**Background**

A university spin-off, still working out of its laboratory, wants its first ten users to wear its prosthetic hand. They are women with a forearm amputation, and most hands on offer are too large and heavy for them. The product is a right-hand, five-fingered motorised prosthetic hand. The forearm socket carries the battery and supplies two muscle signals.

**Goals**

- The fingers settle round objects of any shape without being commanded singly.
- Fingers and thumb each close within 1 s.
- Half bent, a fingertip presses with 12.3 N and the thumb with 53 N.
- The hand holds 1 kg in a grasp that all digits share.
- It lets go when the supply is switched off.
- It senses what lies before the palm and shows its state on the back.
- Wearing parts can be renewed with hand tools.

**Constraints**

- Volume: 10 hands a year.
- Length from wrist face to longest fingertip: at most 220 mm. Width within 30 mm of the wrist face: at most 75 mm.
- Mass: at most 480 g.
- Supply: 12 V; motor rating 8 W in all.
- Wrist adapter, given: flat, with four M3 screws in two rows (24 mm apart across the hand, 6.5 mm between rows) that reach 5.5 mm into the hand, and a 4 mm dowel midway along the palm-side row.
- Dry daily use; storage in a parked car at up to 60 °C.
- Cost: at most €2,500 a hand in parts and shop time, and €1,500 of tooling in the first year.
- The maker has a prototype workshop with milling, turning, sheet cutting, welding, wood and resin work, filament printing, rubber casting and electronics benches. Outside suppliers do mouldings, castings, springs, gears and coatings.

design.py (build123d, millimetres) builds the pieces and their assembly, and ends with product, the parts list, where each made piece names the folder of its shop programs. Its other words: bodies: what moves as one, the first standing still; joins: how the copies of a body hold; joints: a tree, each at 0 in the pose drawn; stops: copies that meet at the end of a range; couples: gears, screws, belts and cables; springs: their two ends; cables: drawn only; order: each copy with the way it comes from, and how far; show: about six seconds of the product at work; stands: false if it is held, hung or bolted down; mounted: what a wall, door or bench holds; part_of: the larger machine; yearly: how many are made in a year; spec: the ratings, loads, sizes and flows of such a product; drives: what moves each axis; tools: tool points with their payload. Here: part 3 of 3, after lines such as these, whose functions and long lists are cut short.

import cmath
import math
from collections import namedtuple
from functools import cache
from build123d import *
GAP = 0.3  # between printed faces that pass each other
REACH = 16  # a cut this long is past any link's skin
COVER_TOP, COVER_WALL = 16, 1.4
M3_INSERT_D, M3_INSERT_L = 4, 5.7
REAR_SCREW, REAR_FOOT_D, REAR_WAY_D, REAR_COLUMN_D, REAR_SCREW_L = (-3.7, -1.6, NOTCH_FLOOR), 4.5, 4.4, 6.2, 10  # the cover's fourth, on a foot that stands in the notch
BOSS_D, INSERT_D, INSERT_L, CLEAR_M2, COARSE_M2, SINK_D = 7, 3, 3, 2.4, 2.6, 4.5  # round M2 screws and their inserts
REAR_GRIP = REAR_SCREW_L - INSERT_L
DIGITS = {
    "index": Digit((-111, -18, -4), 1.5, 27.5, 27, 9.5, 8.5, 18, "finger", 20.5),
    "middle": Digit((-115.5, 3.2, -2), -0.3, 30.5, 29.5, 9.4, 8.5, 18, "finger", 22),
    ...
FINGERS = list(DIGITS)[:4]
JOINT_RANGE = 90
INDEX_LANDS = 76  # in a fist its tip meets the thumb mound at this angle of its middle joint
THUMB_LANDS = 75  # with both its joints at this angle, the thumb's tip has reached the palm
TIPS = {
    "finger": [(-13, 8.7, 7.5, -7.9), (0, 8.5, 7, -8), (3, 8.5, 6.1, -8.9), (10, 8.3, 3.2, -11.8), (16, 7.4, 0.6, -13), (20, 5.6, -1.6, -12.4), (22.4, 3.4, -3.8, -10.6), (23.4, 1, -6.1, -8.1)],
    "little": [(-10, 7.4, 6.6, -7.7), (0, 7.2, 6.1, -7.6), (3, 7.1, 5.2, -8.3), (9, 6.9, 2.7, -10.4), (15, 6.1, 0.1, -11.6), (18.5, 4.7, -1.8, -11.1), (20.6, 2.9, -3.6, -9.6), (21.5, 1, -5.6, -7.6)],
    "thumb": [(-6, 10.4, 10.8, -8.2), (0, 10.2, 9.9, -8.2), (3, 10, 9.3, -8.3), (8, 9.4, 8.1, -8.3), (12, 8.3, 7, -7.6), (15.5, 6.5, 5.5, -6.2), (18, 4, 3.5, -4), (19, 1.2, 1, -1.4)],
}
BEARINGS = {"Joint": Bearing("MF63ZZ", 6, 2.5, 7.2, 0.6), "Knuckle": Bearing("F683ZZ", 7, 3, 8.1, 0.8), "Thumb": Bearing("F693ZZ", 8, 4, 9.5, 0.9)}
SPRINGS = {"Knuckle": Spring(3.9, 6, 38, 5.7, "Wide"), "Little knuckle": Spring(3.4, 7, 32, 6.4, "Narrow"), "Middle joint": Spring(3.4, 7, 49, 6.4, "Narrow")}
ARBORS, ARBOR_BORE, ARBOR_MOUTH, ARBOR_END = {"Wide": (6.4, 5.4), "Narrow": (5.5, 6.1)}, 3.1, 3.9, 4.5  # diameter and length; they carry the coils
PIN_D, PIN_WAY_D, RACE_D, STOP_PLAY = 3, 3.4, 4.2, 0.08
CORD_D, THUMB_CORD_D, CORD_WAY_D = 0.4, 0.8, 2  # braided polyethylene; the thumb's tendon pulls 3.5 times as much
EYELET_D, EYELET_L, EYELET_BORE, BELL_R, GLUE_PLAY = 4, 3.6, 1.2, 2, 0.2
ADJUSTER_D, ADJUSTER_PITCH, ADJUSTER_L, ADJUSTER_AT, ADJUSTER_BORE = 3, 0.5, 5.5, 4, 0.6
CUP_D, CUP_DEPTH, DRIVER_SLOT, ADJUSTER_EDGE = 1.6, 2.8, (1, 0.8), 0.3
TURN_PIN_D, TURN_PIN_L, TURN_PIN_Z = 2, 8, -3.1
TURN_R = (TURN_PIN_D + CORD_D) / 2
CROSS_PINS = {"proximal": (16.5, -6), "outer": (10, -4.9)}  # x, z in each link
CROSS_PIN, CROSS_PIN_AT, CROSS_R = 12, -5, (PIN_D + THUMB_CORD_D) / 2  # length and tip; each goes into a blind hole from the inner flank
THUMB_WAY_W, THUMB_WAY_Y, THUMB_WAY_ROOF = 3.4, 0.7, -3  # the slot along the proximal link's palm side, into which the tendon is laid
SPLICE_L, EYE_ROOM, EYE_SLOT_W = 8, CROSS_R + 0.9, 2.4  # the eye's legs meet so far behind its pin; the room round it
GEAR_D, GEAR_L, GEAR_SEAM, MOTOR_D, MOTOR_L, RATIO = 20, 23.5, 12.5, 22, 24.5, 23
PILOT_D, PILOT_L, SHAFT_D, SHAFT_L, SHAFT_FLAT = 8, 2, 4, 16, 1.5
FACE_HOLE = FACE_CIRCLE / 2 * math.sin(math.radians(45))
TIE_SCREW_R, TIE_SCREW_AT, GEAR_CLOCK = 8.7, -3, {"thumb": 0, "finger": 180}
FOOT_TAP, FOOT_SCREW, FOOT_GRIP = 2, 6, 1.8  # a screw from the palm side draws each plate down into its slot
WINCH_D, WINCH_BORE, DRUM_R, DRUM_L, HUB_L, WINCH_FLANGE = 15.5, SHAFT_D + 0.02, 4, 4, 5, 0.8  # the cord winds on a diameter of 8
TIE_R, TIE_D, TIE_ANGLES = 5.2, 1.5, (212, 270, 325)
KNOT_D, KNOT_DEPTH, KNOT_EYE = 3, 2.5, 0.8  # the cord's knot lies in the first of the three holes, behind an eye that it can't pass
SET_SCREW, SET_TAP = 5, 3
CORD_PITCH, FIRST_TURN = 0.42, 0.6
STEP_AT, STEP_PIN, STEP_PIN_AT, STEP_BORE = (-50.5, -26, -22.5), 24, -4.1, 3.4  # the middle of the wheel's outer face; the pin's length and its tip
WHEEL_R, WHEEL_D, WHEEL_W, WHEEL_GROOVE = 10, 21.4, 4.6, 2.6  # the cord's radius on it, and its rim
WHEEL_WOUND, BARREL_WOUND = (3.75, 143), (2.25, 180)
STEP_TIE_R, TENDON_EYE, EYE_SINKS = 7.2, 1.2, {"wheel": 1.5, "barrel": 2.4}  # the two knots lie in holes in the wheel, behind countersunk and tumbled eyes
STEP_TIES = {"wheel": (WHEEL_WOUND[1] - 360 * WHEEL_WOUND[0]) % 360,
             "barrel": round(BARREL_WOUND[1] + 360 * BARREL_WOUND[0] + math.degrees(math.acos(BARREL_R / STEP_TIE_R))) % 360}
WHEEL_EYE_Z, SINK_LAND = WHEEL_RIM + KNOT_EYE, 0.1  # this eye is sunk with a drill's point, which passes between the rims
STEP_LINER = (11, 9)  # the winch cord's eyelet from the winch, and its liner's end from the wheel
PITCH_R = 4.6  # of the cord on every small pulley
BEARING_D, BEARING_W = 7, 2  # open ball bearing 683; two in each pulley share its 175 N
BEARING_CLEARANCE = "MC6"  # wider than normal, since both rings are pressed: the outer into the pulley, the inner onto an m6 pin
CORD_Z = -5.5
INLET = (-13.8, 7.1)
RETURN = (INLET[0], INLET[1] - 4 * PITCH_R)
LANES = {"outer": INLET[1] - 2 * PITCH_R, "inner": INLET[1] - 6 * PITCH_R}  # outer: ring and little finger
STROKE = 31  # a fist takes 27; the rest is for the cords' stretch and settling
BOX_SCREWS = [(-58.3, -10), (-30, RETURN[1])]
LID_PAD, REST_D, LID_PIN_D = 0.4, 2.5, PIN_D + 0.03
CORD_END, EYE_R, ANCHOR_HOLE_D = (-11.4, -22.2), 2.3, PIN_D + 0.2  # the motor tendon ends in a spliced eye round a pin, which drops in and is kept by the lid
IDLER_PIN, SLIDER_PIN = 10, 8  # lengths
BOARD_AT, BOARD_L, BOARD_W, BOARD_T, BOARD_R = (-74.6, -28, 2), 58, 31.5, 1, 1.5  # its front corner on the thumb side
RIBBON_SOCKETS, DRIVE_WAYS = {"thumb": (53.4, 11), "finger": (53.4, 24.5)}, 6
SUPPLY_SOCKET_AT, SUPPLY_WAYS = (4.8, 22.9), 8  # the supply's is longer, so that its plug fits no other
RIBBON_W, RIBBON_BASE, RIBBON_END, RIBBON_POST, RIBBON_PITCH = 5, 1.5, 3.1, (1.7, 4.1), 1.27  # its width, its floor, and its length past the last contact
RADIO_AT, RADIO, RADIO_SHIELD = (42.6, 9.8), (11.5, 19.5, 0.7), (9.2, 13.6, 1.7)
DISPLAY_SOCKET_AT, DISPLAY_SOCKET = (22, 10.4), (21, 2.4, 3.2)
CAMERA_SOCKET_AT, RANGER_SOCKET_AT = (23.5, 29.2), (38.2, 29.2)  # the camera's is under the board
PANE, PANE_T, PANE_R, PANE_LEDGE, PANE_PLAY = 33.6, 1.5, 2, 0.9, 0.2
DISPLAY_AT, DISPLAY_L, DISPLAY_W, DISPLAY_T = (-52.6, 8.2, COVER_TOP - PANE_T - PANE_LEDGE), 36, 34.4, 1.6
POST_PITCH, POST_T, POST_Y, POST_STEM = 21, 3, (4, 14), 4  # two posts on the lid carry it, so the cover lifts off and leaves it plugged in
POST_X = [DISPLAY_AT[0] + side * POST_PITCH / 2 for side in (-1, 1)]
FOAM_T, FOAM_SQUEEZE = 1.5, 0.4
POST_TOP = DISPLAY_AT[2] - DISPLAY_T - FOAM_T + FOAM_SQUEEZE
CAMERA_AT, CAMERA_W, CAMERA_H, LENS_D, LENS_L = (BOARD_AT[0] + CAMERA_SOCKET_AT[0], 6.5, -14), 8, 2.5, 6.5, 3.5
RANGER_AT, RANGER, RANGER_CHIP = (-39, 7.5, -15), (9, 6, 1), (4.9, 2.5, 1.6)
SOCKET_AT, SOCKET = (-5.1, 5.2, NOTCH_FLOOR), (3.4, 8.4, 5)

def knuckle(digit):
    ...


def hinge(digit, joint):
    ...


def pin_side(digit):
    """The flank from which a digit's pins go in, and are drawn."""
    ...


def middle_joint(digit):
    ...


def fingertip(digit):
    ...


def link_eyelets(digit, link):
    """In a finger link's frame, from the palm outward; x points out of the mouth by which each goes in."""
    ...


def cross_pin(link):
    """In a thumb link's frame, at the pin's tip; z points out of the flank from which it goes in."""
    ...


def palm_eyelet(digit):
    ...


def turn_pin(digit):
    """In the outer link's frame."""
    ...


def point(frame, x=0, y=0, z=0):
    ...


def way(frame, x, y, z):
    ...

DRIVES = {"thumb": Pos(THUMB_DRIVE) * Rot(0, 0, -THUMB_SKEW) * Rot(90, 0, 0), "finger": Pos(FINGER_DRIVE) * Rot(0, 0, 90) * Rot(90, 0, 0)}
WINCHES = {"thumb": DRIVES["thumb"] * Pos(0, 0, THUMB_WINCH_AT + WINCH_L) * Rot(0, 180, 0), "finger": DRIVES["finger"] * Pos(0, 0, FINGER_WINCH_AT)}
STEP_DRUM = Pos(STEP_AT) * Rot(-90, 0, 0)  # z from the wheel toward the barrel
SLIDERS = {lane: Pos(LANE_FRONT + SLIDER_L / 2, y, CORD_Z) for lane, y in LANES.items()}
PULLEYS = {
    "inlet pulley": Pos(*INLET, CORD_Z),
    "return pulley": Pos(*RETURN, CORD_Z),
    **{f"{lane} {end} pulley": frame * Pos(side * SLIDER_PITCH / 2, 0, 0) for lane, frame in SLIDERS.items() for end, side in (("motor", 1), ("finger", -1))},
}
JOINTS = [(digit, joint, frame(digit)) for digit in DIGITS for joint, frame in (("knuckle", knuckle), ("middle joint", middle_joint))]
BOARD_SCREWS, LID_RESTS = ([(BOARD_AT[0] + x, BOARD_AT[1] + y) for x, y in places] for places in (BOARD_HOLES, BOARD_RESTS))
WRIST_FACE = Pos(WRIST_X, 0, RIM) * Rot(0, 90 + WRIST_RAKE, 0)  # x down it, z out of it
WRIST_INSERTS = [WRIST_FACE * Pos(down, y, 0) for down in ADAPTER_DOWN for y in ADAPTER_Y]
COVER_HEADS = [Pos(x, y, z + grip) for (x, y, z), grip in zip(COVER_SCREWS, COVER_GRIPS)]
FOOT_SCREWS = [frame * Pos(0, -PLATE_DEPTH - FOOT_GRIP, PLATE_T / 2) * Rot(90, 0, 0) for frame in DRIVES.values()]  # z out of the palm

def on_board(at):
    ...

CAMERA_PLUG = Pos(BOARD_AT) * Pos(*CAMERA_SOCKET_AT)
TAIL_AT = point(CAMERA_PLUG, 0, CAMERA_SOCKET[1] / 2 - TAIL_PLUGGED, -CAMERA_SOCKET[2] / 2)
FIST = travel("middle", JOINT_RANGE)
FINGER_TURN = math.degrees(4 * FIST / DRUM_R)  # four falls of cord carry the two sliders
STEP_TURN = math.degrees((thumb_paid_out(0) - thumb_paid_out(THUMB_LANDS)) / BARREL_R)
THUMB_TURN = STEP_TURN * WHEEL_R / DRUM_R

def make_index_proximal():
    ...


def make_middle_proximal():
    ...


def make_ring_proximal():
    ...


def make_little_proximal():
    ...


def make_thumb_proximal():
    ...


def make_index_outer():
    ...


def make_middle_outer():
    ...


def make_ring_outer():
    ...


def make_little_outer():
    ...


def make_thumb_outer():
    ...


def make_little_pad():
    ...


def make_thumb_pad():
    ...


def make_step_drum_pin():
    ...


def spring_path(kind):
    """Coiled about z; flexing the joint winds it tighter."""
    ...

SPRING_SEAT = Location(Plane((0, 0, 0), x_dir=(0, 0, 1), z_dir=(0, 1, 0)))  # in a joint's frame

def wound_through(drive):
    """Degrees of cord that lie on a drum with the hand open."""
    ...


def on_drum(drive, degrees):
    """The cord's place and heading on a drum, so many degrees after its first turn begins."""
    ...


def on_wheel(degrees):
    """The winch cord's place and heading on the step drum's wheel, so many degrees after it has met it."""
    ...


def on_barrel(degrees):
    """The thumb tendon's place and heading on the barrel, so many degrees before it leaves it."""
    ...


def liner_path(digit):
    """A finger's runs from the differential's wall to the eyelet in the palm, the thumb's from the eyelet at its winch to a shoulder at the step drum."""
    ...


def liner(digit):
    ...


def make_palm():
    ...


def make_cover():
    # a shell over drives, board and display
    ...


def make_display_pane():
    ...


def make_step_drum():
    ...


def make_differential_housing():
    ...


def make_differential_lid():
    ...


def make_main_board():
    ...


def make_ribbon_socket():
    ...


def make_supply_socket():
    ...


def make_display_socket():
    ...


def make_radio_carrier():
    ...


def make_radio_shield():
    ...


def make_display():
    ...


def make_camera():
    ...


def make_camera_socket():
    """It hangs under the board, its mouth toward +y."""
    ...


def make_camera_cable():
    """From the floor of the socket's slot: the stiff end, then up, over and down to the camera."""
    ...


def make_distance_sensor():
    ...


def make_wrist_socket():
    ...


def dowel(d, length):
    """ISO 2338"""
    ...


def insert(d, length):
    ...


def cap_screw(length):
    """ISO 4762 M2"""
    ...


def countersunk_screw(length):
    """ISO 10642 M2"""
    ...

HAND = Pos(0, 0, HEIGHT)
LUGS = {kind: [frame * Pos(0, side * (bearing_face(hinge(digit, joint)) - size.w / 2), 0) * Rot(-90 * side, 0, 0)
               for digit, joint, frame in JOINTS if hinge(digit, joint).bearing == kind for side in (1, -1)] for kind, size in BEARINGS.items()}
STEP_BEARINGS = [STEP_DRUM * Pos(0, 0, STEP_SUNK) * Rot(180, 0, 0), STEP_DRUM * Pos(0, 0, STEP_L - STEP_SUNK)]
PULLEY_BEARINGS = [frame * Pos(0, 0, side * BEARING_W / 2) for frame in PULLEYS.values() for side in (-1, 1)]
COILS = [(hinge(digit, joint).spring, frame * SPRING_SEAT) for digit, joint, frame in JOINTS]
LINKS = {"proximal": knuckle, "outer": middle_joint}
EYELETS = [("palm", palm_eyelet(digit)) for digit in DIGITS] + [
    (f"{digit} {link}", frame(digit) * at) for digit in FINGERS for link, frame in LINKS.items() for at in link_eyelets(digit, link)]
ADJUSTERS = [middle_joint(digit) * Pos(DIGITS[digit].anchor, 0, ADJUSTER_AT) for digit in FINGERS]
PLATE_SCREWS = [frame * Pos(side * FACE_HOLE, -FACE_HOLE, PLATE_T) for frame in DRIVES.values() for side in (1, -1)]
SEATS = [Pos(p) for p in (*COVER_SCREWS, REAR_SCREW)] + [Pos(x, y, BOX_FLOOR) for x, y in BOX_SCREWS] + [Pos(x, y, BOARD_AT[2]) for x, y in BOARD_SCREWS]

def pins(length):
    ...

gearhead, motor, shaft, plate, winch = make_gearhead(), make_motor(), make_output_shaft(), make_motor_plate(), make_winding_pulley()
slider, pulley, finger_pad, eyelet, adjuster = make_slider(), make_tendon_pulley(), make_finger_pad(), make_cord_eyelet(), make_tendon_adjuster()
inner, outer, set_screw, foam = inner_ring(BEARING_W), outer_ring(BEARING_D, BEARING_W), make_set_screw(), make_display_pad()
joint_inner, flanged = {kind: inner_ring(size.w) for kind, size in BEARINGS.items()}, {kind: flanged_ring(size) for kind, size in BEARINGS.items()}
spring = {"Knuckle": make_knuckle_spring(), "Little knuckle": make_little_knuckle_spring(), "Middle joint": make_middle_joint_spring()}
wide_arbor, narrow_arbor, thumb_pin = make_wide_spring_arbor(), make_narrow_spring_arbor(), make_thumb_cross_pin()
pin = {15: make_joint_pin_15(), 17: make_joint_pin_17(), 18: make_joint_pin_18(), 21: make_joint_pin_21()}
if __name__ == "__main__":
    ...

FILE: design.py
    slider_pin, idler_pin, small_pin = dowel(PIN_D, SLIDER_PIN), dowel(PIN_D, IDLER_PIN), dowel(TURN_PIN_D, TURN_PIN_L)
    m2_insert, m3_insert, foot_screw, cover_screw = insert(2, INSERT_L), insert(3, M3_INSERT_L), cap_screw(FOOT_SCREW), cap_screw(5)
    board_screw, long_screw, plate_screw, box_screw = cap_screw(4), cap_screw(REAR_SCREW_L), countersunk_screw(6), countersunk_screw(14)
    ribbon_socket = make_ribbon_socket()
    assembly = Compound(children=[
        HAND * make_palm(),  # Palm-1
        HAND * make_cover(),  # Back cover-1
        HAND * Pos(*DISPLAY_AT[:2], COVER_TOP - PANE_T) * make_display_pane(),  # Display pane-1
        HAND * knuckle("index") * make_index_proximal(),  # Index finger proximal link-1
        HAND * knuckle("middle") * make_middle_proximal(),  # Middle finger proximal link-1
        HAND * knuckle("ring") * make_ring_proximal(),  # Ring finger proximal link-1
        HAND * knuckle("little") * make_little_proximal(),  # Little finger proximal link-1
        HAND * knuckle("thumb") * make_thumb_proximal(),  # Thumb proximal link-1
        HAND * middle_joint("index") * make_index_outer(),  # Index finger outer link-1
        HAND * middle_joint("middle") * make_middle_outer(),  # Middle finger outer link-1
        HAND * middle_joint("ring") * make_ring_outer(),  # Ring finger outer link-1
        HAND * middle_joint("little") * make_little_outer(),  # Little finger outer link-1
        HAND * middle_joint("thumb") * make_thumb_outer(),  # Thumb outer link-1
        *[HAND * fingertip(digit) * finger_pad for digit in FINGERS[:3]],  # Finger pad
        HAND * fingertip("little") * make_little_pad(),  # Little finger pad-1
        HAND * fingertip("thumb") * make_thumb_pad(),  # Thumb pad-1
        *[HAND * at * pin[18] for at in pins(18)],  # Joint pin 18
        *[HAND * at * pin[17] for at in pins(17)],  # Joint pin 17
        *[HAND * at * pin[15] for at in pins(15)],  # Joint pin 15
        *[HAND * at * pin[21] for at in pins(21)],  # Joint pin 21
        *[HAND * at * joint_inner["Joint"] for at in LUGS["Joint"]],  # Joint bearing inner ring
        *[HAND * at * flanged["Joint"] for at in LUGS["Joint"]],  # Joint bearing outer ring
        *[HAND * at * joint_inner["Knuckle"] for at in LUGS["Knuckle"]],  # Knuckle bearing inner ring
        *[HAND * at * flanged["Knuckle"] for at in LUGS["Knuckle"]],  # Knuckle bearing outer ring
        *[HAND * at * joint_inner["Thumb"] for at in LUGS["Thumb"]],  # Thumb bearing inner ring
        *[HAND * at * flanged["Thumb"] for at in LUGS["Thumb"]],  # Thumb bearing outer ring
        *[HAND * at * wide_arbor for kind, at in COILS if SPRINGS[kind].arbor == "Wide"],  # Wide spring arbor
        *[HAND * at * narrow_arbor for kind, at in COILS if SPRINGS[kind].arbor == "Narrow"],  # Narrow spring arbor
        *[HAND * at * spring[kind] for kind, at in COILS if kind == "Knuckle"],  # Knuckle spring

        *[HAND * at * spring[kind] for kind, at in COILS if kind == "Little knuckle"],  # Little knuckle spring
        *[HAND * at * spring[kind] for kind, at in COILS if kind == "Middle joint"],  # Middle joint spring
        *[HAND * at * eyelet for _, at in EYELETS],  # Cord eyelet
        *[HAND * at * m3_insert for at in ADJUSTERS],  # Adjuster insert
        *[HAND * at * adjuster for at in ADJUSTERS],  # Tendon adjuster, nylon patch
        *[HAND * middle_joint(digit) * turn_pin(digit) * Rot(90, 0, 0) * Pos(0, 0, -TURN_PIN_L / 2) * small_pin for digit in FINGERS],  # Tendon turning pin
        *[HAND * frame("thumb") * cross_pin(link) * Pos(0, 0, CROSS_PIN) * Rot(180, 0, 0) * thumb_pin for link, frame in LINKS.items()],  # Thumb cross pin
        HAND * liner("index"),  # Index palm liner-1
        HAND * liner("middle"),  # Middle palm liner-1
        HAND * liner("ring"),  # Ring palm liner-1
        HAND * liner("little"),  # Little palm liner-1
        HAND * liner("thumb"),  # Thumb palm liner-1
        *[HAND * at * Rot(0, 0, GEAR_CLOCK[drive]) * gearhead for drive, at in DRIVES.items()],  # Gearhead
        *[HAND * at * motor for at in DRIVES.values()],  # Motor with encoder
        *[HAND * at * shaft for at in DRIVES.values()],  # Output shaft
        *[HAND * at * plate for at in DRIVES.values()],  # Motor plate
        *[HAND * at * plate_screw for at in PLATE_SCREWS],  # Motor screw, thread lock
        *[HAND * at * foot_screw for at in FOOT_SCREWS],  # Motor plate screw, nylon patch
        *[HAND * at * winch for at in WINCHES.values()],  # Winding pulley
        *[HAND * at * Pos(0, SHAFT_FLAT + SET_SCREW, HUB_L / 2) * Rot(-90, 0, 0) * set_screw for at in WINCHES.values()],  # Set screw, thread lock
        HAND * STEP_DRUM * make_step_drum(),  # Step drum-1
        *[HAND * at * joint_inner["Thumb"] for at in STEP_BEARINGS],  # Step drum bearing inner ring
        *[HAND * at * flanged["Thumb"] for at in STEP_BEARINGS],  # Step drum bearing outer ring
        HAND * STEP_DRUM * Pos(0, 0, STEP_PIN_AT + STEP_PIN) * Rot(180, 0, 0) * make_step_drum_pin(),  # Step drum pin-1
        HAND * make_differential_housing(),  # Differential housing-1
        HAND * make_differential_lid(),  # Differential lid-1
        *[HAND * at * slider for at in SLIDERS.values()],  # Slider
        *[HAND * at * pulley for at in PULLEYS.values()],  # Tendon pulley
        *[HAND * at * inner for at in PULLEY_BEARINGS],  # Pulley bearing inner ring
        *[HAND * at * outer for at in PULLEY_BEARINGS],  # Pulley bearing outer ring
        *[HAND * Pos(x, y, -IDLER_PIN) * idler_pin for x, y in (INLET, RETURN)],  # Fixed pulley pin
        *[HAND * at * Pos(0, 0, -SLIDER_PIN / 2) * slider_pin for at in list(PULLEYS.values())[2:]],  # Slider pin
        HAND * Pos(*CORD_END, CORD_Z - SLIDER_PIN / 2) * slider_pin,  # Tendon anchor pin-1
        *[HAND * Pos(x, y, LID_PAD) * box_screw for x, y in BOX_SCREWS],  # Differential screw
        *[HAND * at * m2_insert for at in SEATS],  # Insert M2
        *[HAND * at * m3_insert for at in WRIST_INSERTS],  # Wrist insert
        HAND * Pos(BOARD_AT) * make_main_board(),  # Main board-1
        *[HAND * on_board(at) * ribbon_socket for at in RIBBON_SOCKETS.values()],  # Ribbon socket
        HAND * on_board(SUPPLY_SOCKET_AT) * make_supply_socket(),  # Supply socket-1
        HAND * on_board(DISPLAY_SOCKET_AT) * make_display_socket(),  # Display socket-1
        HAND * CAMERA_PLUG * make_camera_socket(),  # Camera socket-1
        HAND * on_board(RADIO_AT) * make_radio_carrier(),  # Radio module-1
        HAND * on_board(RADIO_AT) * make_radio_shield(),  # Radio module shield-1
        *[HAND * Pos(x, y, BOARD_AT[2] + BOARD_T) * board_screw for x, y in BOARD_SCREWS],  # Board screw
        HAND * Pos(DISPLAY_AT) * make_display(),  # Display-1
        *[HAND * Pos(x, sum(POST_Y) / 2, POST_TOP) * foam for x in POST_X],  # Display pad
        HAND * Pos(CAMERA_AT) * make_camera(),  # Camera-1
        HAND * Pos(TAIL_AT) * make_camera_cable(),  # Camera flat cable-1
        HAND * Pos(RANGER_AT) * make_distance_sensor(),  # Distance sensor-1
        HAND * Pos(SOCKET_AT) * make_wrist_socket(),  # Wrist socket-1
        HAND * COVER_HEADS[0] * long_screw,  # Side cover screw-1
        *[HAND * at * cover_screw for at in COVER_HEADS[1:]],  # Cover screw
        HAND * Pos(REAR_SCREW) * Pos(0, 0, REAR_GRIP) * long_screw,  # Rear cover screw-1
    ])


# ================================================================ product
def xyz(v):
    return [round(c, 3) for c in v]


def spot(frame, x=0, y=0, z=0):
    return xyz(point(HAND * frame, x, y, z))


def copies(name, *numbers):
    return [f"{name}-{n}" for n in numbers]


def link_name(digit, link):
    return f"{digit.title()}{'' if digit == 'thumb' else ' finger'} {link} link"


def numbered(names):
    return [f"{name}-{names[:k + 1].count(name)}" for k, name in enumerate(names)]


def rings(k, side):
    """The inner or outer rings of joint k's two bearings."""
    return numbered([f"{hinge(digit, joint).bearing} bearing {side} ring" for digit, joint, _ in JOINTS for _ in range(2)])[2 * k:2 * k + 2]


def pulley_rings(n, side):
    return copies(f"Pulley bearing {side} ring", 2 * n - 1, 2 * n)


def eyelets_in(body):
    return [(f"Cord eyelet-{n}", frame) for n, (holder, frame) in enumerate(EYELETS, 1) if holder == body]


def stop(body, at, heading):
    """A point on a cable, in the hand's frame."""
    return [body, spot(Pos(at)), xyz(Vector(heading).normalized())]


def backward(run):
    return [[body, at, [-c for c in heading]] for body, at, heading in run[::-1]]


def wrap(body, frame, start, turn, r=PITCH_R):
    """Cord round a pulley: from the angle start, through turn degrees."""
    steps, sense = abs(turn) // 45, math.copysign(1, turn)
    rims = [frame * Rot(0, 0, start + turn * k / steps) for k in range(steps + 1)]
    return [stop(body, point(rim, r), way(rim, 0, sense, 0)) for rim in rims]


def in_liner(digit):
    path = liner_path(digit)
    return [stop("palm", path @ (k / 12), path % (k / 12)) for k in range(13)]


def in_eyelets(digit):
    """A tendon at the throats of the eyelets in a finger's two links."""
    return [stop(body, point(frame), way(knuckle(digit), 1, 0, 0)) for body, frame in EYELETS if body.startswith(digit)]


def digit_run(digit):
    """A finger's tendon from its liner in the palm out to its knot."""
    body, frame, r = f"{digit} outer", middle_joint(digit) * turn_pin(digit), TURN_R
    along, back = way(frame, 1, 0, 0), way(frame, 0, 0, 1)
    throat = point(palm_eyelet(digit))
    across = (point(knuckle(digit) * link_eyelets(digit, "proximal")[0]) - throat).normalized()
    return [*in_liner(digit), stop("palm", throat, way(palm_eyelet(digit), 1, 0, 0) + 2 * across), *in_eyelets(digit),
            stop(body, point(frame, 0, 0, -r), along), stop(body, point(frame, r), back), stop(body, point(frame, r, 0, ADJUSTER_AT - CUP_DEPTH - TURN_PIN_Z), back)]


def thumb_tendon():
    """From its knot in the step drum, round the barrel, over the guide pin, and round the anchor pin back into its splice."""
    tie = STEP_DRUM * Rot(0, 0, STEP_TIES["barrel"]) * Pos(STEP_TIE_R, 0, 0)
    guide, anchor = (frame("thumb") * Pos(x, 0, z) for frame, (x, z) in zip(LINKS.values(), CROSS_PINS.values()))
    splice = stop("thumb outer", point(anchor, -SPLICE_L, 0, THUMB_CORD_D / 4), way(anchor, 1, 0, 0))
    return [*(stop("step drum", point(tie, 0, 0, z), way(tie, 0, 0, 1)) for z in (KNOT_DEPTH, WHEEL_W - 0.6)),
            stop("step drum", point(tie, -1.4, -0.6, WHEEL_W + FIRST_TURN), way(tie, -1, -0.4, 0)),
            *(stop("step drum", *on_barrel(degrees)) for degrees in range(round(360 * BARREL_WOUND[0]), 0, -45)), stop("palm", *on_barrel(0)),
            stop("thumb proximal", point(guide, 0, THUMB_WAY_Y, CROSS_R), way(guide, 1, 0, 0)),
            splice, *wrap("thumb outer", anchor * Rot(90, 0, 0), -90, 180, CROSS_R), *backward([splice])]


def thumb_winch_cord():
    """From the winch, through eyelet and liner, round the step drum's wheel to its knot there."""
    tie, degrees = STEP_DRUM * Rot(0, 0, STEP_TIES["wheel"]) * Pos(STEP_TIE_R, 0, WHEEL_EYE_Z), round(360 * WHEEL_WOUND[0])
    return [*winch_run("thumb"), *in_liner("thumb"), stop("palm", *on_wheel(0)), *(stop("step drum", *on_wheel(k)) for k in range(30, degrees, 30)),
            *(stop("step drum", point(tie, x), way(tie, -1, 0, 0)) for x in (WHEEL_R - STEP_TIE_R - CORD_D, 0))]


def pair_tendon(lane, near, far):
    return backward(digit_run(near)) + wrap(f"{lane} slider", PULLEYS[f"{lane} finger pulley"], -90, 180) + digit_run(far)


def winch_run(drive):
    """A cord from its knot in the winding pulley's hub, round the drum, and away from it."""
    body, tie, degrees = f"{drive} winch", WINCHES[drive] * Rot(0, 0, TIE_ANGLES[0]) * Pos(TIE_R, 0, 0), wound_through(drive)
    steps, (leaves, heading) = round(degrees / 60), on_drum(drive, degrees)
    return [*(stop(body, point(tie, 0, 0, z), way(tie, 0, 0, 1)) for z in (KNOT_DEPTH, HUB_L - 0.8)),
            *(stop(body, *on_drum(drive, degrees * k / steps)) for k in range(steps)), stop("palm", leaves, heading)]


def lead(*places):
    """A lead in the palm, from pairs of a place and a heading."""
    return [(Vector(at), heading) for at, heading in places]


def core(places, aside=0):
    return [stop("palm", at + Vector(1, 1, 1) * aside, heading) for at, heading in places]


MOTOR_TENDON = [*winch_run("finger"), *wrap("palm", PULLEYS["inlet pulley"], 0, -90), *wrap("outer slider", PULLEYS["outer motor pulley"], 90, 180),
                *wrap("palm", PULLEYS["return pulley"], 90, -180), *wrap("inner slider", PULLEYS["inner motor pulley"], 90, 180),
                *wrap("palm", Pos(*CORD_END, CORD_Z), -90, 225, (PIN_D + CORD_D) / 2)]
# Leads
TIP, HEEL, NEAR, FAR, UP, DOWN = (-1, 0, 0), (1, 0, 0), (0, -1, 0), (0, 1, 0), (0, 0, 1), (0, 0, -1)
PLUGS = {name: point(on_board(at), 0, 0, RIBBON_POST[1] - 0.5) for name, at in {**RIBBON_SOCKETS, "supply": SUPPLY_SOCKET_AT}.items()}
# Three run the length of the bay between differential and finger drive, under the display's posts: y and z of each there, and x from and to
BAY_LANES, BAY_RUN = {"finger": (8, -2.8), "thumb": (7.4, -4.6), "supply": (6.5, -6.4)}, (-63, -42)
IN_BAY = {name: [((x, *lane), HEEL) for x in BAY_RUN] for name, lane in BAY_LANES.items()}
THUMB_RIBBON = lead((point(DRIVES["thumb"], 6, -2, -GEAR_L - MOTOR_L), FAR), ((-76.9, 35.6, -2), HEEL), ((-73.6, 32, -2), NEAR), ((-74.5, 14, -3.7), NEAR), ((-70.2, 9, -3.9), (1, -0.4, -0.1)), *IN_BAY["thumb"],
                    ((-35, 7.6, -1.6), (1, 0.1, 0.9)), ((-26, 8.4, 3.2), (1, 0, 0.2)), ((-14.5, -1, 5.5), (0, -1, 0.1)), ((-15, -11, 8), (-0.2, -1, 0.3)), (PLUGS["thumb"] + (2.8, 0.6, 3), (-1, -0.4, 0)), (PLUGS["thumb"], DOWN))
FINGER_RIBBON = lead((point(DRIVES["finger"], -6, -2, -GEAR_L - MOTOR_L), TIP), ((-72.8, 12.4, -1.9), NEAR), ((-70, 9.4, -2), (1, -0.35, -0.1)), *IN_BAY["finger"],
                     ((-37, 7.6, -0.2), (1, -0.1, 0.9)), ((-28, 7, 7.5), (1, -0.3, 0.5)), (PLUGS["finger"] + (-0.6, 3.6, 3.2), (0.4, -1, 0)), (PLUGS["finger"], DOWN))
SUPPLY_LEAD = lead((PLUGS["supply"], UP), (PLUGS["supply"] + (0.2, 3.2, 3), FAR), ((-69.3, 6.4, 3), DOWN), ((-69.3, 6.4, -3.4), DOWN), ((-66, 6.4, -6.6), HEEL), *IN_BAY["supply"],
                   ((-34, 6.5, -2.4), (1, 0, 1)), ((-26, 6.5, 1.3), HEEL), ((-14, 6, 1.3), HEEL), (point(Pos(SOCKET_AT), -3.2, 0, SOCKET[2] + 4.4), HEEL), (point(Pos(SOCKET_AT), 0, 0, SOCKET[2]), DOWN))
RANGER_LEAD = lead((point(Pos(RANGER_AT), 2.6, 1.8, RANGER[2]), UP), (point(Pos(RANGER_AT), 2.6, 1.8, 15), UP), (point(on_board(RANGER_SOCKET_AT), 0, 4.5, 0.8), NEAR), (point(on_board(RANGER_SOCKET_AT), 0, 1.7, 0.8), NEAR))
PAIRS = {"outer": ("ring", "little"), "inner": ("index", "middle")}
PAD_OF = dict(zip(DIGITS, [*copies("Finger pad", 1, 2, 3), "Little finger pad-1", "Thumb pad-1"]))
PIN_OF = numbered([f"Joint pin {DIGITS[digit].pin}" for digit, _, _ in JOINTS])
COIL_OF, ARBOR_OF = numbered([f"{kind} spring" for kind, _ in COILS]), numbered([f"{SPRINGS[kind].arbor} spring arbor" for kind, _ in COILS])
PULLEY_PINS = copies("Fixed pulley pin", 1, 2) + copies("Slider pin", 1, 2, 3, 4)

WHITE, BLACK, CORD = "#f0f0f0 plastic", "#3a3a3c plastic", "#2fae86 plastic"
GEAR_MOTOR = f"gear motor: coreless DC motor 22 x 24, 12 V 4 W, with planetary gearhead {RATIO}:1 and incremental encoder of 512 lines, 5 V"
CAMERA_MODULE = "camera module OV2640 8 x 8, 2.8 V, with 24-way flat cable 38 long"
RADIO_MODULE = "Bluetooth low energy module RN4020, 3.3 V"
pieces = {
    "Palm": {"folder": "palm", "material": "ASA", "finish": WHITE},
    "Back cover": {"folder": "back_cover", "material": "PETG", "finish": "clear"},  # a translucent print here, so that the drives stay in view
    "Display pane": {"folder": "display_pane", "material": "PC", "finish": "clear"},
    **{link_name(digit, link): {"folder": f"{digit}_{link}", "material": "ASA", "finish": WHITE} for digit in DIGITS for link in ("proximal", "outer")},
    **{name: {"folder": folder, "material": "silicone", "finish": "#e4e4e2 rubber"} for name, folder in (("Finger pad", "finger_pad"), ("Little finger pad", "little_pad"), ("Thumb pad", "thumb_pad"))},
    **{f"Joint pin {length}": {"folder": f"joint_pin_{length}", "material": "stainless steel 420", "finish": "stainless steel"} for length in (15, 17, 18, 21)},
    **{f"{name} bearing {side} ring": {"bought": f"flanged ball bearing {size.name} {PIN_D}x{size.d}x{size.w}", "finish": "steel", "material": "bearing steel 100Cr6", "grams": grams}
       for name, size, masses in (("Joint", BEARINGS["Joint"], (0.1, 0.25)), ("Knuckle", BEARINGS["Knuckle"], (0.13, 0.4)), ("Thumb", BEARINGS["Thumb"], (0.2, 0.7)), ("Step drum", BEARINGS["Thumb"], (0.2, 0.7)))
       for side, grams in zip(("inner", "outer"), masses)},
    **{f"{kind} spring arbor": {"folder": f"{kind.lower()}_spring_arbor", "material": "acetal (POM)", "finish": WHITE} for kind in ARBORS},
    **{f"{kind} spring": {"folder": f"{kind.lower().replace(' ', '_')}_spring", "material": "spring steel", "finish": "steel", "flexible": True} for kind in SPRINGS},
    **{f"{digit.title()} palm liner": {"bought": f"PTFE tube 2 x 1, cut {liner_path(digit).length:.0f} long", "material": "PTFE", "finish": "#c0392b plastic", "flexible": True} for digit in DIGITS},
    "Cord eyelet": {"bought": f"alumina thread guide eyelet {EYELET_D} x {EYELET_L}, bore {EYELET_BORE}, polished", "material": "ceramic", "finish": "#f3ede2 plastic", "grams": 0.12},
    "Adjuster insert": {"bought": f"INSERT M3x{M3_INSERT_L}"},
    "Tendon adjuster, nylon patch": {"folder": "tendon_adjuster", "material": "brass C360", "finish": "brass",  # a liquid thread lock would crack the link
                                     "threads": [{"male": True, "d": ADJUSTER_D, "pitch": ADJUSTER_PITCH, "from": [0, 0, 0], "to": [0, 0, -ADJUSTER_L]}]},
    "Tendon turning pin": {"bought": f"ISO2338 {TURN_PIN_D}x{TURN_PIN_L}"},
    "Thumb cross pin": {"folder": "thumb_cross_pin", "material": "stainless steel 420", "finish": "stainless steel"},
    "Gearhead": {"bought": GEAR_MOTOR, "finish": "stainless steel", "material": "stainless steel 303", "grams": 36,
                 "threads": [{"male": False, "d": 2, "pitch": 0.4, "from": [x * FACE_HOLE, y * FACE_HOLE, 0], "to": [x * FACE_HOLE, y * FACE_HOLE, -4]} for x in (1, -1) for y in (1, -1)]},
    "Motor with encoder": {"bought": GEAR_MOTOR, "finish": "#14538c paint", "material": "mild steel S235", "grams": 46},
    "Output shaft": {"bought": GEAR_MOTOR, "finish": "stainless steel", "material": "stainless steel 420", "grams": 2},
    "Motor plate": {"folder": "motor_plate", "material": "aluminium 6061-T6", "finish": "aluminium"},
    "Motor screw, thread lock": {"bought": "ISO10642 M2x6"},
    "Motor plate screw, nylon patch": {"bought": f"ISO4762 M2x{FOOT_SCREW}"},
    "Winding pulley": {"folder": "winding_pulley", "material": "aluminium 7075-T6", "finish": "aluminium"},
    "Set screw, thread lock": {"bought": f"ISO4026 M3x{SET_SCREW}"},
    "Step drum": {"folder": "step_drum", "material": "aluminium 7075-T6", "finish": "aluminium"},
    "Step drum pin": {"folder": "step_drum_pin", "material": "stainless steel 420", "finish": "stainless steel"},
    "Differential housing": {"folder": "differential_housing", "material": "ASA", "finish": BLACK},
    "Differential lid": {"folder": "differential_lid", "material": "ASA", "finish": BLACK},
    "Slider": {"folder": "slider", "material": "PETG", "finish": WHITE},
    "Tendon pulley": {"folder": "tendon_pulley", "material": "aluminium 7075-T6", "finish": "aluminium"},
    "Pulley bearing inner ring": {"bought": f"open ball bearing 683, {PIN_D}x{BEARING_D}x{BEARING_W}, radial clearance {BEARING_CLEARANCE}", "finish": "steel", "material": "bearing steel 100Cr6", "grams": 0.1},
    "Pulley bearing outer ring": {"bought": f"open ball bearing 683, {PIN_D}x{BEARING_D}x{BEARING_W}, radial clearance {BEARING_CLEARANCE}", "finish": "steel", "material": "bearing steel 100Cr6", "grams": 0.25},
    "Fixed pulley pin": {"bought": f"ISO2338 3x{IDLER_PIN}"},
    "Slider pin": {"bought": f"ISO2338 3x{SLIDER_PIN}"},
    "Tendon anchor pin": {"bought": f"ISO2338 3x{SLIDER_PIN}"},
    "Differential screw": {"bought": "ISO10642 M2x14"},
    "Insert M2": {"bought": f"INSERT M2x{INSERT_L}"},
    "Wrist insert": {"bought": f"INSERT M3x{M3_INSERT_L}"},
    "Main board": {"folder": "main_board", "material": "FR4", "finish": "#0c9a1c paint"},
    **{name: {"bought": f"Picoflex header {ways}-way, {RIBBON_PITCH} mm pitch, 2.4 A a contact, keyed", "material": "PA6-GF30", "finish": "#e8e4d4 plastic", "grams": grams}
       for name, ways, grams in (("Ribbon socket", DRIVE_WAYS, 0.3), ("Supply socket", SUPPLY_WAYS, 0.4))},
    "Display socket": {"bought": "flat cable socket 30-way, 0.5 mm pitch, upright", "material": "PPS-GF40", "finish": WHITE, "grams": 0.3},
    "Camera socket": {"bought": "flat cable socket FH34SRJ 24-way, 0.5 mm pitch, flip lock", "material": "PPS-GF40", "finish": "ivory plastic", "grams": 0.06},
    "Radio module": {"bought": RADIO_MODULE, "material": "FR4", "finish": "#c8322e paint", "grams": 0.5},
    "Radio module shield": {"bought": RADIO_MODULE, "material": "ABS", "finish": BLACK, "grams": 0.7},
    "Board screw": {"bought": "ISO4762 M2x4"},
    "Display": {"bought": "colour OLED display 1.5 inch, 128 x 128, SSD1351, with flat cable", "material": "glass", "finish": "smoked glass", "grams": 4},
    "Display pad": {"bought": f"self-adhesive foam strip {POST_T} x {FOAM_T}, cut {POST_Y[1] - POST_Y[0]} long", "material": "foam", "finish": "black rubber", "grams": 0.01},
    "Camera": {"bought": CAMERA_MODULE, "material": "ABS", "finish": "black plastic", "grams": 0.9},
    "Camera flat cable": {"bought": CAMERA_MODULE, "material": "PET", "finish": "#b87a2a plastic", "grams": 0.1, "flexible": True},
    "Distance sensor": {"bought": "time-of-flight sensor VL53L1X on its carrier, 3.3 V", "material": "FR4", "finish": "black plastic", "grams": 0.3},
    "Wrist socket": {"bought": "shrouded socket 6-way, 1.27 mm pitch, 2 A a contact, keyed", "material": "PBT-GF30", "finish": BLACK, "grams": 0.3},
    "Cover screw": {"bought": "ISO4762 M2x5"},
    "Side cover screw": {"bought": f"ISO4762 M2x{REAR_SCREW_L}"},
    "Rear cover screw": {"bought": f"ISO4762 M2x{REAR_SCREW_L}"},
}
bodies = {"palm": ["Palm-1"]}
joins, joints, stops, couples, springs, order = [], [], [], [], [], []

# Winches
for n, (drive, turn) in enumerate((("thumb", THUMB_TURN), ("finger", FINGER_TURN)), 1):
    bodies[f"{drive} winch"] = [f"Output shaft-{n}", f"Winding pulley-{n}", f"Set screw, thread lock-{n}"]
    joints.append({"name": f"{drive} winch", "type": "hinge", "on": "palm", "moves": f"{drive} winch", "at": spot(DRIVES[drive]),
                   "axis": xyz(way(WINCHES[drive], 0, 0, 1)), "range": [0, turn]})

# Step drum
STEP_RINGS = {side: copies(f"Step drum bearing {side} ring", 1, 2) for side in ("inner", "outer")}
bodies["step drum"] = ["Step drum-1", *STEP_RINGS["outer"]]
bodies["palm"] += ["Step drum pin-1", *STEP_RINGS["inner"]]
joins += [["Step drum pin-1", "Palm-1", "press"], *([c, "Step drum-1", "press"] for c in STEP_RINGS["outer"])]
joints.append({"name": "step drum", "type": "hinge", "on": "palm", "moves": "step drum", "at": spot(STEP_DRUM), "axis": xyz(way(STEP_DRUM, 0, 0, 1)), "range": [0, STEP_TURN]})
couples.append({"follows": "step drum", "drive": "thumb winch", "ratio": DRUM_R / WHEEL_R, "cable": True})

# Differential
# The couples give one way of closing on nothing, at even rates. In truth the cords fix only the sum of the joints' travels:
# the knuckles lead, and what meets an object stops while the rest goes on. The small pulleys turn with their cords
for n, lane in enumerate(LANES, 1):
    bodies[f"{lane} slider"] = [f"Slider-{n}"]
    joints.append({"name": f"{lane} slider", "type": "slide", "on": "palm", "moves": f"{lane} slider", "at": spot(SLIDERS[lane]), "axis": [1, 0, 0], "range": [0, STROKE]})
    stops += [{"joint": f"{lane} slider", "at": at, "between": [f"Slider-{n}", "Differential housing-1"]} for at in (0, STROKE)]
    couples.append({"follows": f"{lane} slider", "drive": "finger winch", "ratio": FIST / FINGER_TURN, "cable": True})
for n, (name, frame) in enumerate(PULLEYS.items(), 1):
    carrier, holder = ("palm", "Differential housing-1") if n < 3 else (f"{name.split()[0]} slider", f"Slider-{(n - 1) // 2}")
    bodies[name] = [f"Tendon pulley-{n}", *pulley_rings(n, "outer")]
    bodies[carrier] += [PULLEY_PINS[n - 1], *pulley_rings(n, "inner")]
    joints.append({"name": name, "type": "hinge", "on": carrier, "moves": name, "at": spot(frame), "axis": [0, 0, 1]})
    joins += [[PULLEY_PINS[n - 1], holder, "press"], *([c, f"Tendon pulley-{n}", "press"] for c in pulley_rings(n, "outer")), *([PULLEY_PINS[n - 1], c, "press"] for c in pulley_rings(n, "inner"))]

# Digits
# The pads are bonded with silicone adhesive on a primer, the eyelets with epoxy. All inserts are knurled and set hot, not pressed cold
for n, digit in enumerate(DIGITS, 1):
    first, second = link_name(digit, "proximal") + "-1", link_name(digit, "outer") + "-1"
    bodies[f"{digit} proximal"] = [first]
    bodies[f"{digit} outer"] = [second, PAD_OF[digit]]
    joins.append([PAD_OF[digit], second, "glue"])
    if digit in FINGERS:
        bodies[f"{digit} outer"] += [f"Adjuster insert-{n}", f"Tendon adjuster, nylon patch-{n}", f"Tendon turning pin-{n}"]
        joins += [[f"Adjuster insert-{n}", second, "press"], [f"Tendon turning pin-{n}", second, "glue"]]
for n, link in enumerate(LINKS, 1):
    bodies[f"thumb {link}"].append(f"Thumb cross pin-{n}")
    joins.append([f"Thumb cross pin-{n}", bodies[f"thumb {link}"][0], "press"])
for n, (body, _) in enumerate(EYELETS, 1):
    bodies[body].append(f"Cord eyelet-{n}")
    joins.append([f"Cord eyelet-{n}", bodies[body][0], "glue"])
for k, (digit, joint, frame) in enumerate(JOINTS):
    on, moves = ("palm", f"{digit} proximal") if joint == "knuckle" else (f"{digit} proximal", f"{digit} outer")
    fork, tongue, name = bodies[on][0], bodies[moves][0], f"{digit} {joint}"
    inners, outers = rings(k, "inner"), rings(k, "outer")
    wire = spring_path(COILS[k][0])
    bodies[on] += [PIN_OF[k], *inners, COIL_OF[k], ARBOR_OF[k]]
    bodies[moves] += outers
    joins += [[PIN_OF[k], fork, "press"], *([ring_copy, tongue, "press"] for ring_copy in outers)]
    joints.append({"name": name, "type": "hinge", "on": on, "moves": moves, "at": spot(frame), "axis": xyz(way(frame, 0, 1, 0)), "range": [0, JOINT_RANGE]})
    stops.append({"joint": name, "at": 0, "between": [tongue, fork]})
    springs.append({"copy": COIL_OF[k], "from": [on, spot(frame * SPRING_SEAT, *(wire @ 0))], "to": [moves, spot(frame * SPRING_SEAT, *(wire @ 1))]})
    if digit == "thumb":
        couples.append({"follows": name, "drive": "step drum", "ratio": THUMB_LANDS / STEP_TURN, "cable": True})
    else:
        lane = next(lane for lane, pair in PAIRS.items() if digit in pair)
        closed = INDEX_LANDS if name == "index middle joint" else JOINT_RANGE
        couples.append({"follows": name, "drive": f"{lane} slider", "ratio": closed / FIST, "cable": True})

joins += [[f"Insert M2-{n}", holder, "press"] for n, holder in enumerate(6 * ["Palm-1"] + 3 * ["Differential lid-1"], 1)]
ADAPTER_SEATS = copies("Wrist insert", 1, 2, 3, 4)
joins += [[c, "Palm-1", "press"] for c in ADAPTER_SEATS]
joins += [["Camera-1", "Palm-1", "glue"], ["Distance sensor-1", "Palm-1", "glue"], ["Wrist socket-1", "Palm-1", "glue"], *([c, "Differential lid-1", "glue"] for c in copies("Display pad", 1, 2))]
joins.append(["Display pane-1", "Back cover-1", "glue"])  # all round, with clear acrylic adhesive
SOCKETS = [*copies("Ribbon socket", 1, 2), "Supply socket-1", "Display socket-1"]
joins += [[c, "Main board-1", "solder"] for c in (*SOCKETS, "Camera socket-1", "Radio module-1")]


# Order of assembly
# Each cord goes in before the piece that shuts its way:
# - The thumb's two are knotted into the step drum and wound on before it is lowered into the mound.
# - A slider's two are looped round its pulleys before these are pushed in. The motor tendon is laid into the housing's open slits and round each fixed pulley
#   as that is lowered; its eye is pushed into the mouth, and the anchor pin drops through it last.
# - With the housing in the palm, the four finger ends go from their open slits into the liners, and the winch cords are knotted into their pulleys.
# - Each finger's end is led round its turning pin from the palm side, drawn up through the adjuster, knotted outside the finger and let down into the cup;
#   the adjusters are then backed out until it is just taut, with the hand open and the slider at its front stop.
# - The thumb's tendon is laid into its slot, and the two cross pins go in under it and through its eye; its winch takes up the slack.
# - The pads are bonded after that. A tendon is renewed through the slit in each pad, and by drawing the cross pins or lifting the anchor pin.
# The camera's cable is locked in its socket with the board held on edge over the lid, and folds into its loop as the board is laid down.
# The leads are plugged in before the display goes on, and the display before the cover
def put(names, source=UP, travel=30):
    return {"put": [names] if isinstance(names, str) else names, "from": xyz(source), "travel": travel}


def eyelet_steps(body):
    """They come in from the palm side and are pushed home; only the one at the thumb's winch comes from its bed."""
    steps = []
    for name, frame in eyelets_in(body):
        along, back = way(frame, 1, 0, 0), way(frame, 0, 0, 1)
        path = [along * (STEP_LINER[0] - 2), Vector(UP) * REACH] if name == eyelets_in("palm")[-1][0] else [along * (EYELET_L + GAP / 2), back * -REACH]
        steps.append({"put": [name], "path": [xyz(move) for move in path]})
    return steps


def bearing_steps(k):
    frame = JOINTS[k][2]
    return [*(put([*bearing], way(frame, 0, side, 0), 15) for *bearing, side in zip(rings(k, "inner"), rings(k, "outer"), (1, -1))), put(f"@spring {k + 1}", way(frame, -1, 0, 0), 25)]


order += [{"group": f"spring {k + 1}", "steps": [{"put": [COIL_OF[k]]}, put(ARBOR_OF[k], way(frame, 0, 1, 0), 10)]} for k, (_, _, frame) in enumerate(JOINTS)]
STEP_AXIS = way(STEP_DRUM, 0, 0, 1)
order += [{"group": "step drum", "steps": [{"put": ["Step drum-1"]}, *(put([*bearing], STEP_AXIS * side, 15) for *bearing, side in zip(*STEP_RINGS.values(), (-1, 1)))]},
          {"put": ["Palm-1"]}, put(copies("Insert M2", 1, 2, 3, 4, 5, 6)), put(ADAPTER_SEATS, way(WRIST_FACE, 0, 0, 1), 10),
          *({"put": [f"{digit.title()} palm liner-1"], "in_place": "threaded"} for digit in DIGITS), *eyelet_steps("palm"),
          put("@step drum", travel=40), put("Step drum pin-1", STEP_AXIS, 70), put(["Camera-1", "Distance sensor-1", "Wrist socket-1"], travel=40)]
for digit in ("middle", "ring", "index", "little", "thumb"):
    n, frame = list(DIGITS).index(digit) + 1, knuckle(digit)
    along, back, side = way(frame, 1, 0, 0), way(frame, 0, 0, 1), way(frame, 0, pin_side(digit), 0)
    anchor = [put(f"Adjuster insert-{n}", back, 15), put(f"Tendon turning pin-{n}", -back, 15), put(f"Tendon adjuster, nylon patch-{n}", back, 15)] if digit in FINGERS else []
    order += [
        {"group": f"{digit} tip", "steps": [{"put": [bodies[f"{digit} outer"][0]]}, *eyelet_steps(f"{digit} outer"), *anchor, *bearing_steps(2 * n - 1)]},
        {"group": digit, "steps": [{"put": [bodies[f"{digit} proximal"][0]]}, *eyelet_steps(f"{digit} proximal"), *bearing_steps(2 * n - 2), put(f"@{digit} tip", along, 20), put(PIN_OF[2 * n - 1], side, 25)]},
        put(f"@{digit}", along, 25), put(PIN_OF[2 * n - 2], side, 60)]
for n in range(1, len(PULLEYS) + 1):
    order.append({"group": f"pulley {n}", "steps": [{"put": [f"Tendon pulley-{n}"]}, *(put([*bearing], travel=10) for bearing in zip(pulley_rings(n, "inner"), pulley_rings(n, "outer")))]})
for n in (1, 2):
    order.append({"group": f"slider {n}", "steps": [{"put": [f"Slider-{n}"]}, put(f"@pulley {2 * n + 1}", (1, 0, 0), 15), put(f"@pulley {2 * n + 2}", (-1, 0, 0), 15), put(copies("Slider pin", 2 * n - 1, 2 * n), travel=10)]})
order += [
    {"group": "differential", "steps": [{"put": ["Differential housing-1"]}, put(copies("Fixed pulley pin", 1, 2), travel=15),
                                        *(put(name, travel=15) for name in ("@pulley 1", "@pulley 2", "@slider 1", "@slider 2", "Tendon anchor pin-1"))]},
    put("@differential")]

for n, (drive, frame) in enumerate(DRIVES.items(), 1):
    out = way(frame, 0, 0, 1)
    order += [{"group": f"{drive} drive", "steps": [{"put": [f"Gearhead-{n}", f"Motor with encoder-{n}", f"Output shaft-{n}"]}, put(f"Motor plate-{n}", out, 20),
                                                    put(copies("Motor screw, thread lock", 2 * n - 1, 2 * n), out, 20), put(f"Winding pulley-{n}", out, 20), put(f"Set screw, thread lock-{n}", travel=10)]},
              put(f"@{drive} drive"), put(f"Motor plate screw, nylon patch-{n}", DOWN, 15)]
order += [
    put(copies("Thumb cross pin", 1, 2), way(knuckle("thumb"), 0, 1, 0), 20), *(put(PAD_OF[digit], way(knuckle(digit), 0, 0, -1), 20) for digit in DIGITS),
    {"group": "lid", "steps": [{"put": ["Differential lid-1"]}, put(copies("Insert M2", 7, 8, 9), travel=10), put(copies("Display pad", 1, 2), travel=10)]},
    put("@lid"), put(copies("Differential screw", 1, 2)),
    {"group": "board", "steps": [{"put": ["Main board-1"]}, put("Camera socket-1", DOWN, 10), put(SOCKETS, travel=10), put(["Radio module-1", "Radio module shield-1"], travel=10)]},
    put("@board"), {"put": ["Camera flat cable-1"], "in_place": "threaded"}, put(copies("Board screw", 1, 2, 3)), put("Display-1"),
    {"group": "cover", "steps": [{"put": ["Back cover-1"]}, put("Display pane-1", travel=10)]},
    put("@cover"), put([*copies("Cover screw", 1, 2), "Side cover screw-1", "Rear cover screw-1"])]

# Rails: 12 V, 3 A from the forearm socket's battery, by the wrist socket and the supply lead to J1, the fuse and a transistor against reversed poles;
#   3.3 V, 2 A from the board's step-down converter; 5 V, 0.05 A from a second one for the two encoders; 2.8 V and 1.2 V, 0.25 A each, from two regulators for the camera.
# Finger motor and its encoder: bridge U3, resettable fuse F2, and a quadrature input, by a 6-way ribbon to J2.
# Thumb motor and its encoder: bridge U4, resettable fuse F3, and a quadrature input, by a 6-way ribbon to J3.
# Each bridge limits its motor to 0.5 A in a hold, and to 1.26 A for the moment in which a grasp closes; the fuses hold 0.75 A, and 0.6 A at 50 C.
# The processor reckons each winding's heat from its current and eases a long hold before the case passes 50 C; if it hangs, its watchdog stops the bridges.
# J2 and J3 have one pin-out, so swapped ribbons burn nothing. The supply's 8-way plug fits J1 only: three contacts each for 12 V and ground, two for the muscle signals.
# Camera: parallel input, by its flat cable to J10. Distance sensor: I2C, by a 4-way lead to J8. Display: SPI, by its own flat cable to J4.
# The inertial unit and the radio are on the board; the muscle signals come in with the supply lead.
cables = [
    *({"d": CORD_D, "finish": CORD, "through": run} for run in (MOTOR_TENDON, thumb_winch_cord(), *(pair_tendon(lane, *pair) for lane, pair in PAIRS.items()))),
    {"d": THUMB_CORD_D, "finish": CORD, "through": thumb_tendon()},
    # of each ribbon and lead, only the cores out and back, without their plugs
    *({"d": d, "finish": BLACK, "through": core(run, side * d / 2)} for run, d in ((THUMB_RIBBON, 0.8), (FINGER_RIBBON, 0.8), (SUPPLY_LEAD, 0.8), (RANGER_LEAD, 0.4)) for side in (1, -1)),
]


def grasp(fingers, thumb, seconds):
    return {"move": {"finger winch": fingers * FINGER_TURN, "thumb winch": thumb * THUMB_TURN}, "seconds": seconds}


product = {
    "name": "KIT tendon-driven prosthetic robot hand, female size",
    "yearly": 10,  # a laboratory's small lot
    "pieces": pieces, "bodies": bodies, "joins": joins, "joints": joints, "stops": stops, "couples": couples, "springs": springs, "cables": cables, "order": order,
    "drives": [{"joint": f"{drive} winch", "by": [f"Gearhead-{n}", f"Output shaft-{n}"], "rated": 0.12, "peak": 0.35, "speed": 1900, "brake": False} for n, drive in enumerate(DRIVES, 1)],
    "tools": [{"on": PAD_OF["middle"], "at": spot(fingertip("middle"), TIPS["finger"][4][0], 0, TIPS["finger"][4][3]), "payload_kg": 1}],  # an estimate for a power grasp, which all the digits share
    "show": [grasp(0.64, 0.53, 0.9), grasp(0.64, 0.53, 0.4), grasp(0, 0, 0.8),  # a pinch
             grasp(1, 0.2, 0.8), grasp(1, 0.7, 0.4), grasp(1, 0.7, 0.4), grasp(1, 0.2, 0.4), grasp(0, 0, 0.8),  # a fist, the thumb over it
             grasp(0, 1, 0.6), grasp(0, 0, 0.6)],
    "stands": False, "mounted": ["Palm-1"], "part_of": "forearm prosthesis",
    # At the bridges' limit, and after the cords' friction (0.05 in PTFE, 0.1 elsewhere), a fingertip presses with 9.5 to 11 N from 45 degrees on
    "spec": {"grams": 377, "volts": 12, "watts": 8, "size": [194, None, None], "mates": [[c, "M3"] for c in ADAPTER_SEATS],
             "work": [{"drive": "finger winch", "by": "motor", "out": "middle knuckle", "travel": JOINT_RANGE, "newtons": 800, "rated": 350},
                      {"drive": "thumb winch", "by": "motor", "out": "thumb knuckle", "travel": THUMB_LANDS, "newtons": 3200, "rated": 350}],
             "loads": [{"on": "Finger pad-2", "newtons": 12.3, "way": list(UP)}, {"on": "Thumb pad-1", "newtons": 53, "way": xyz(way(knuckle("thumb"), 0, 0, 1))}]},
}
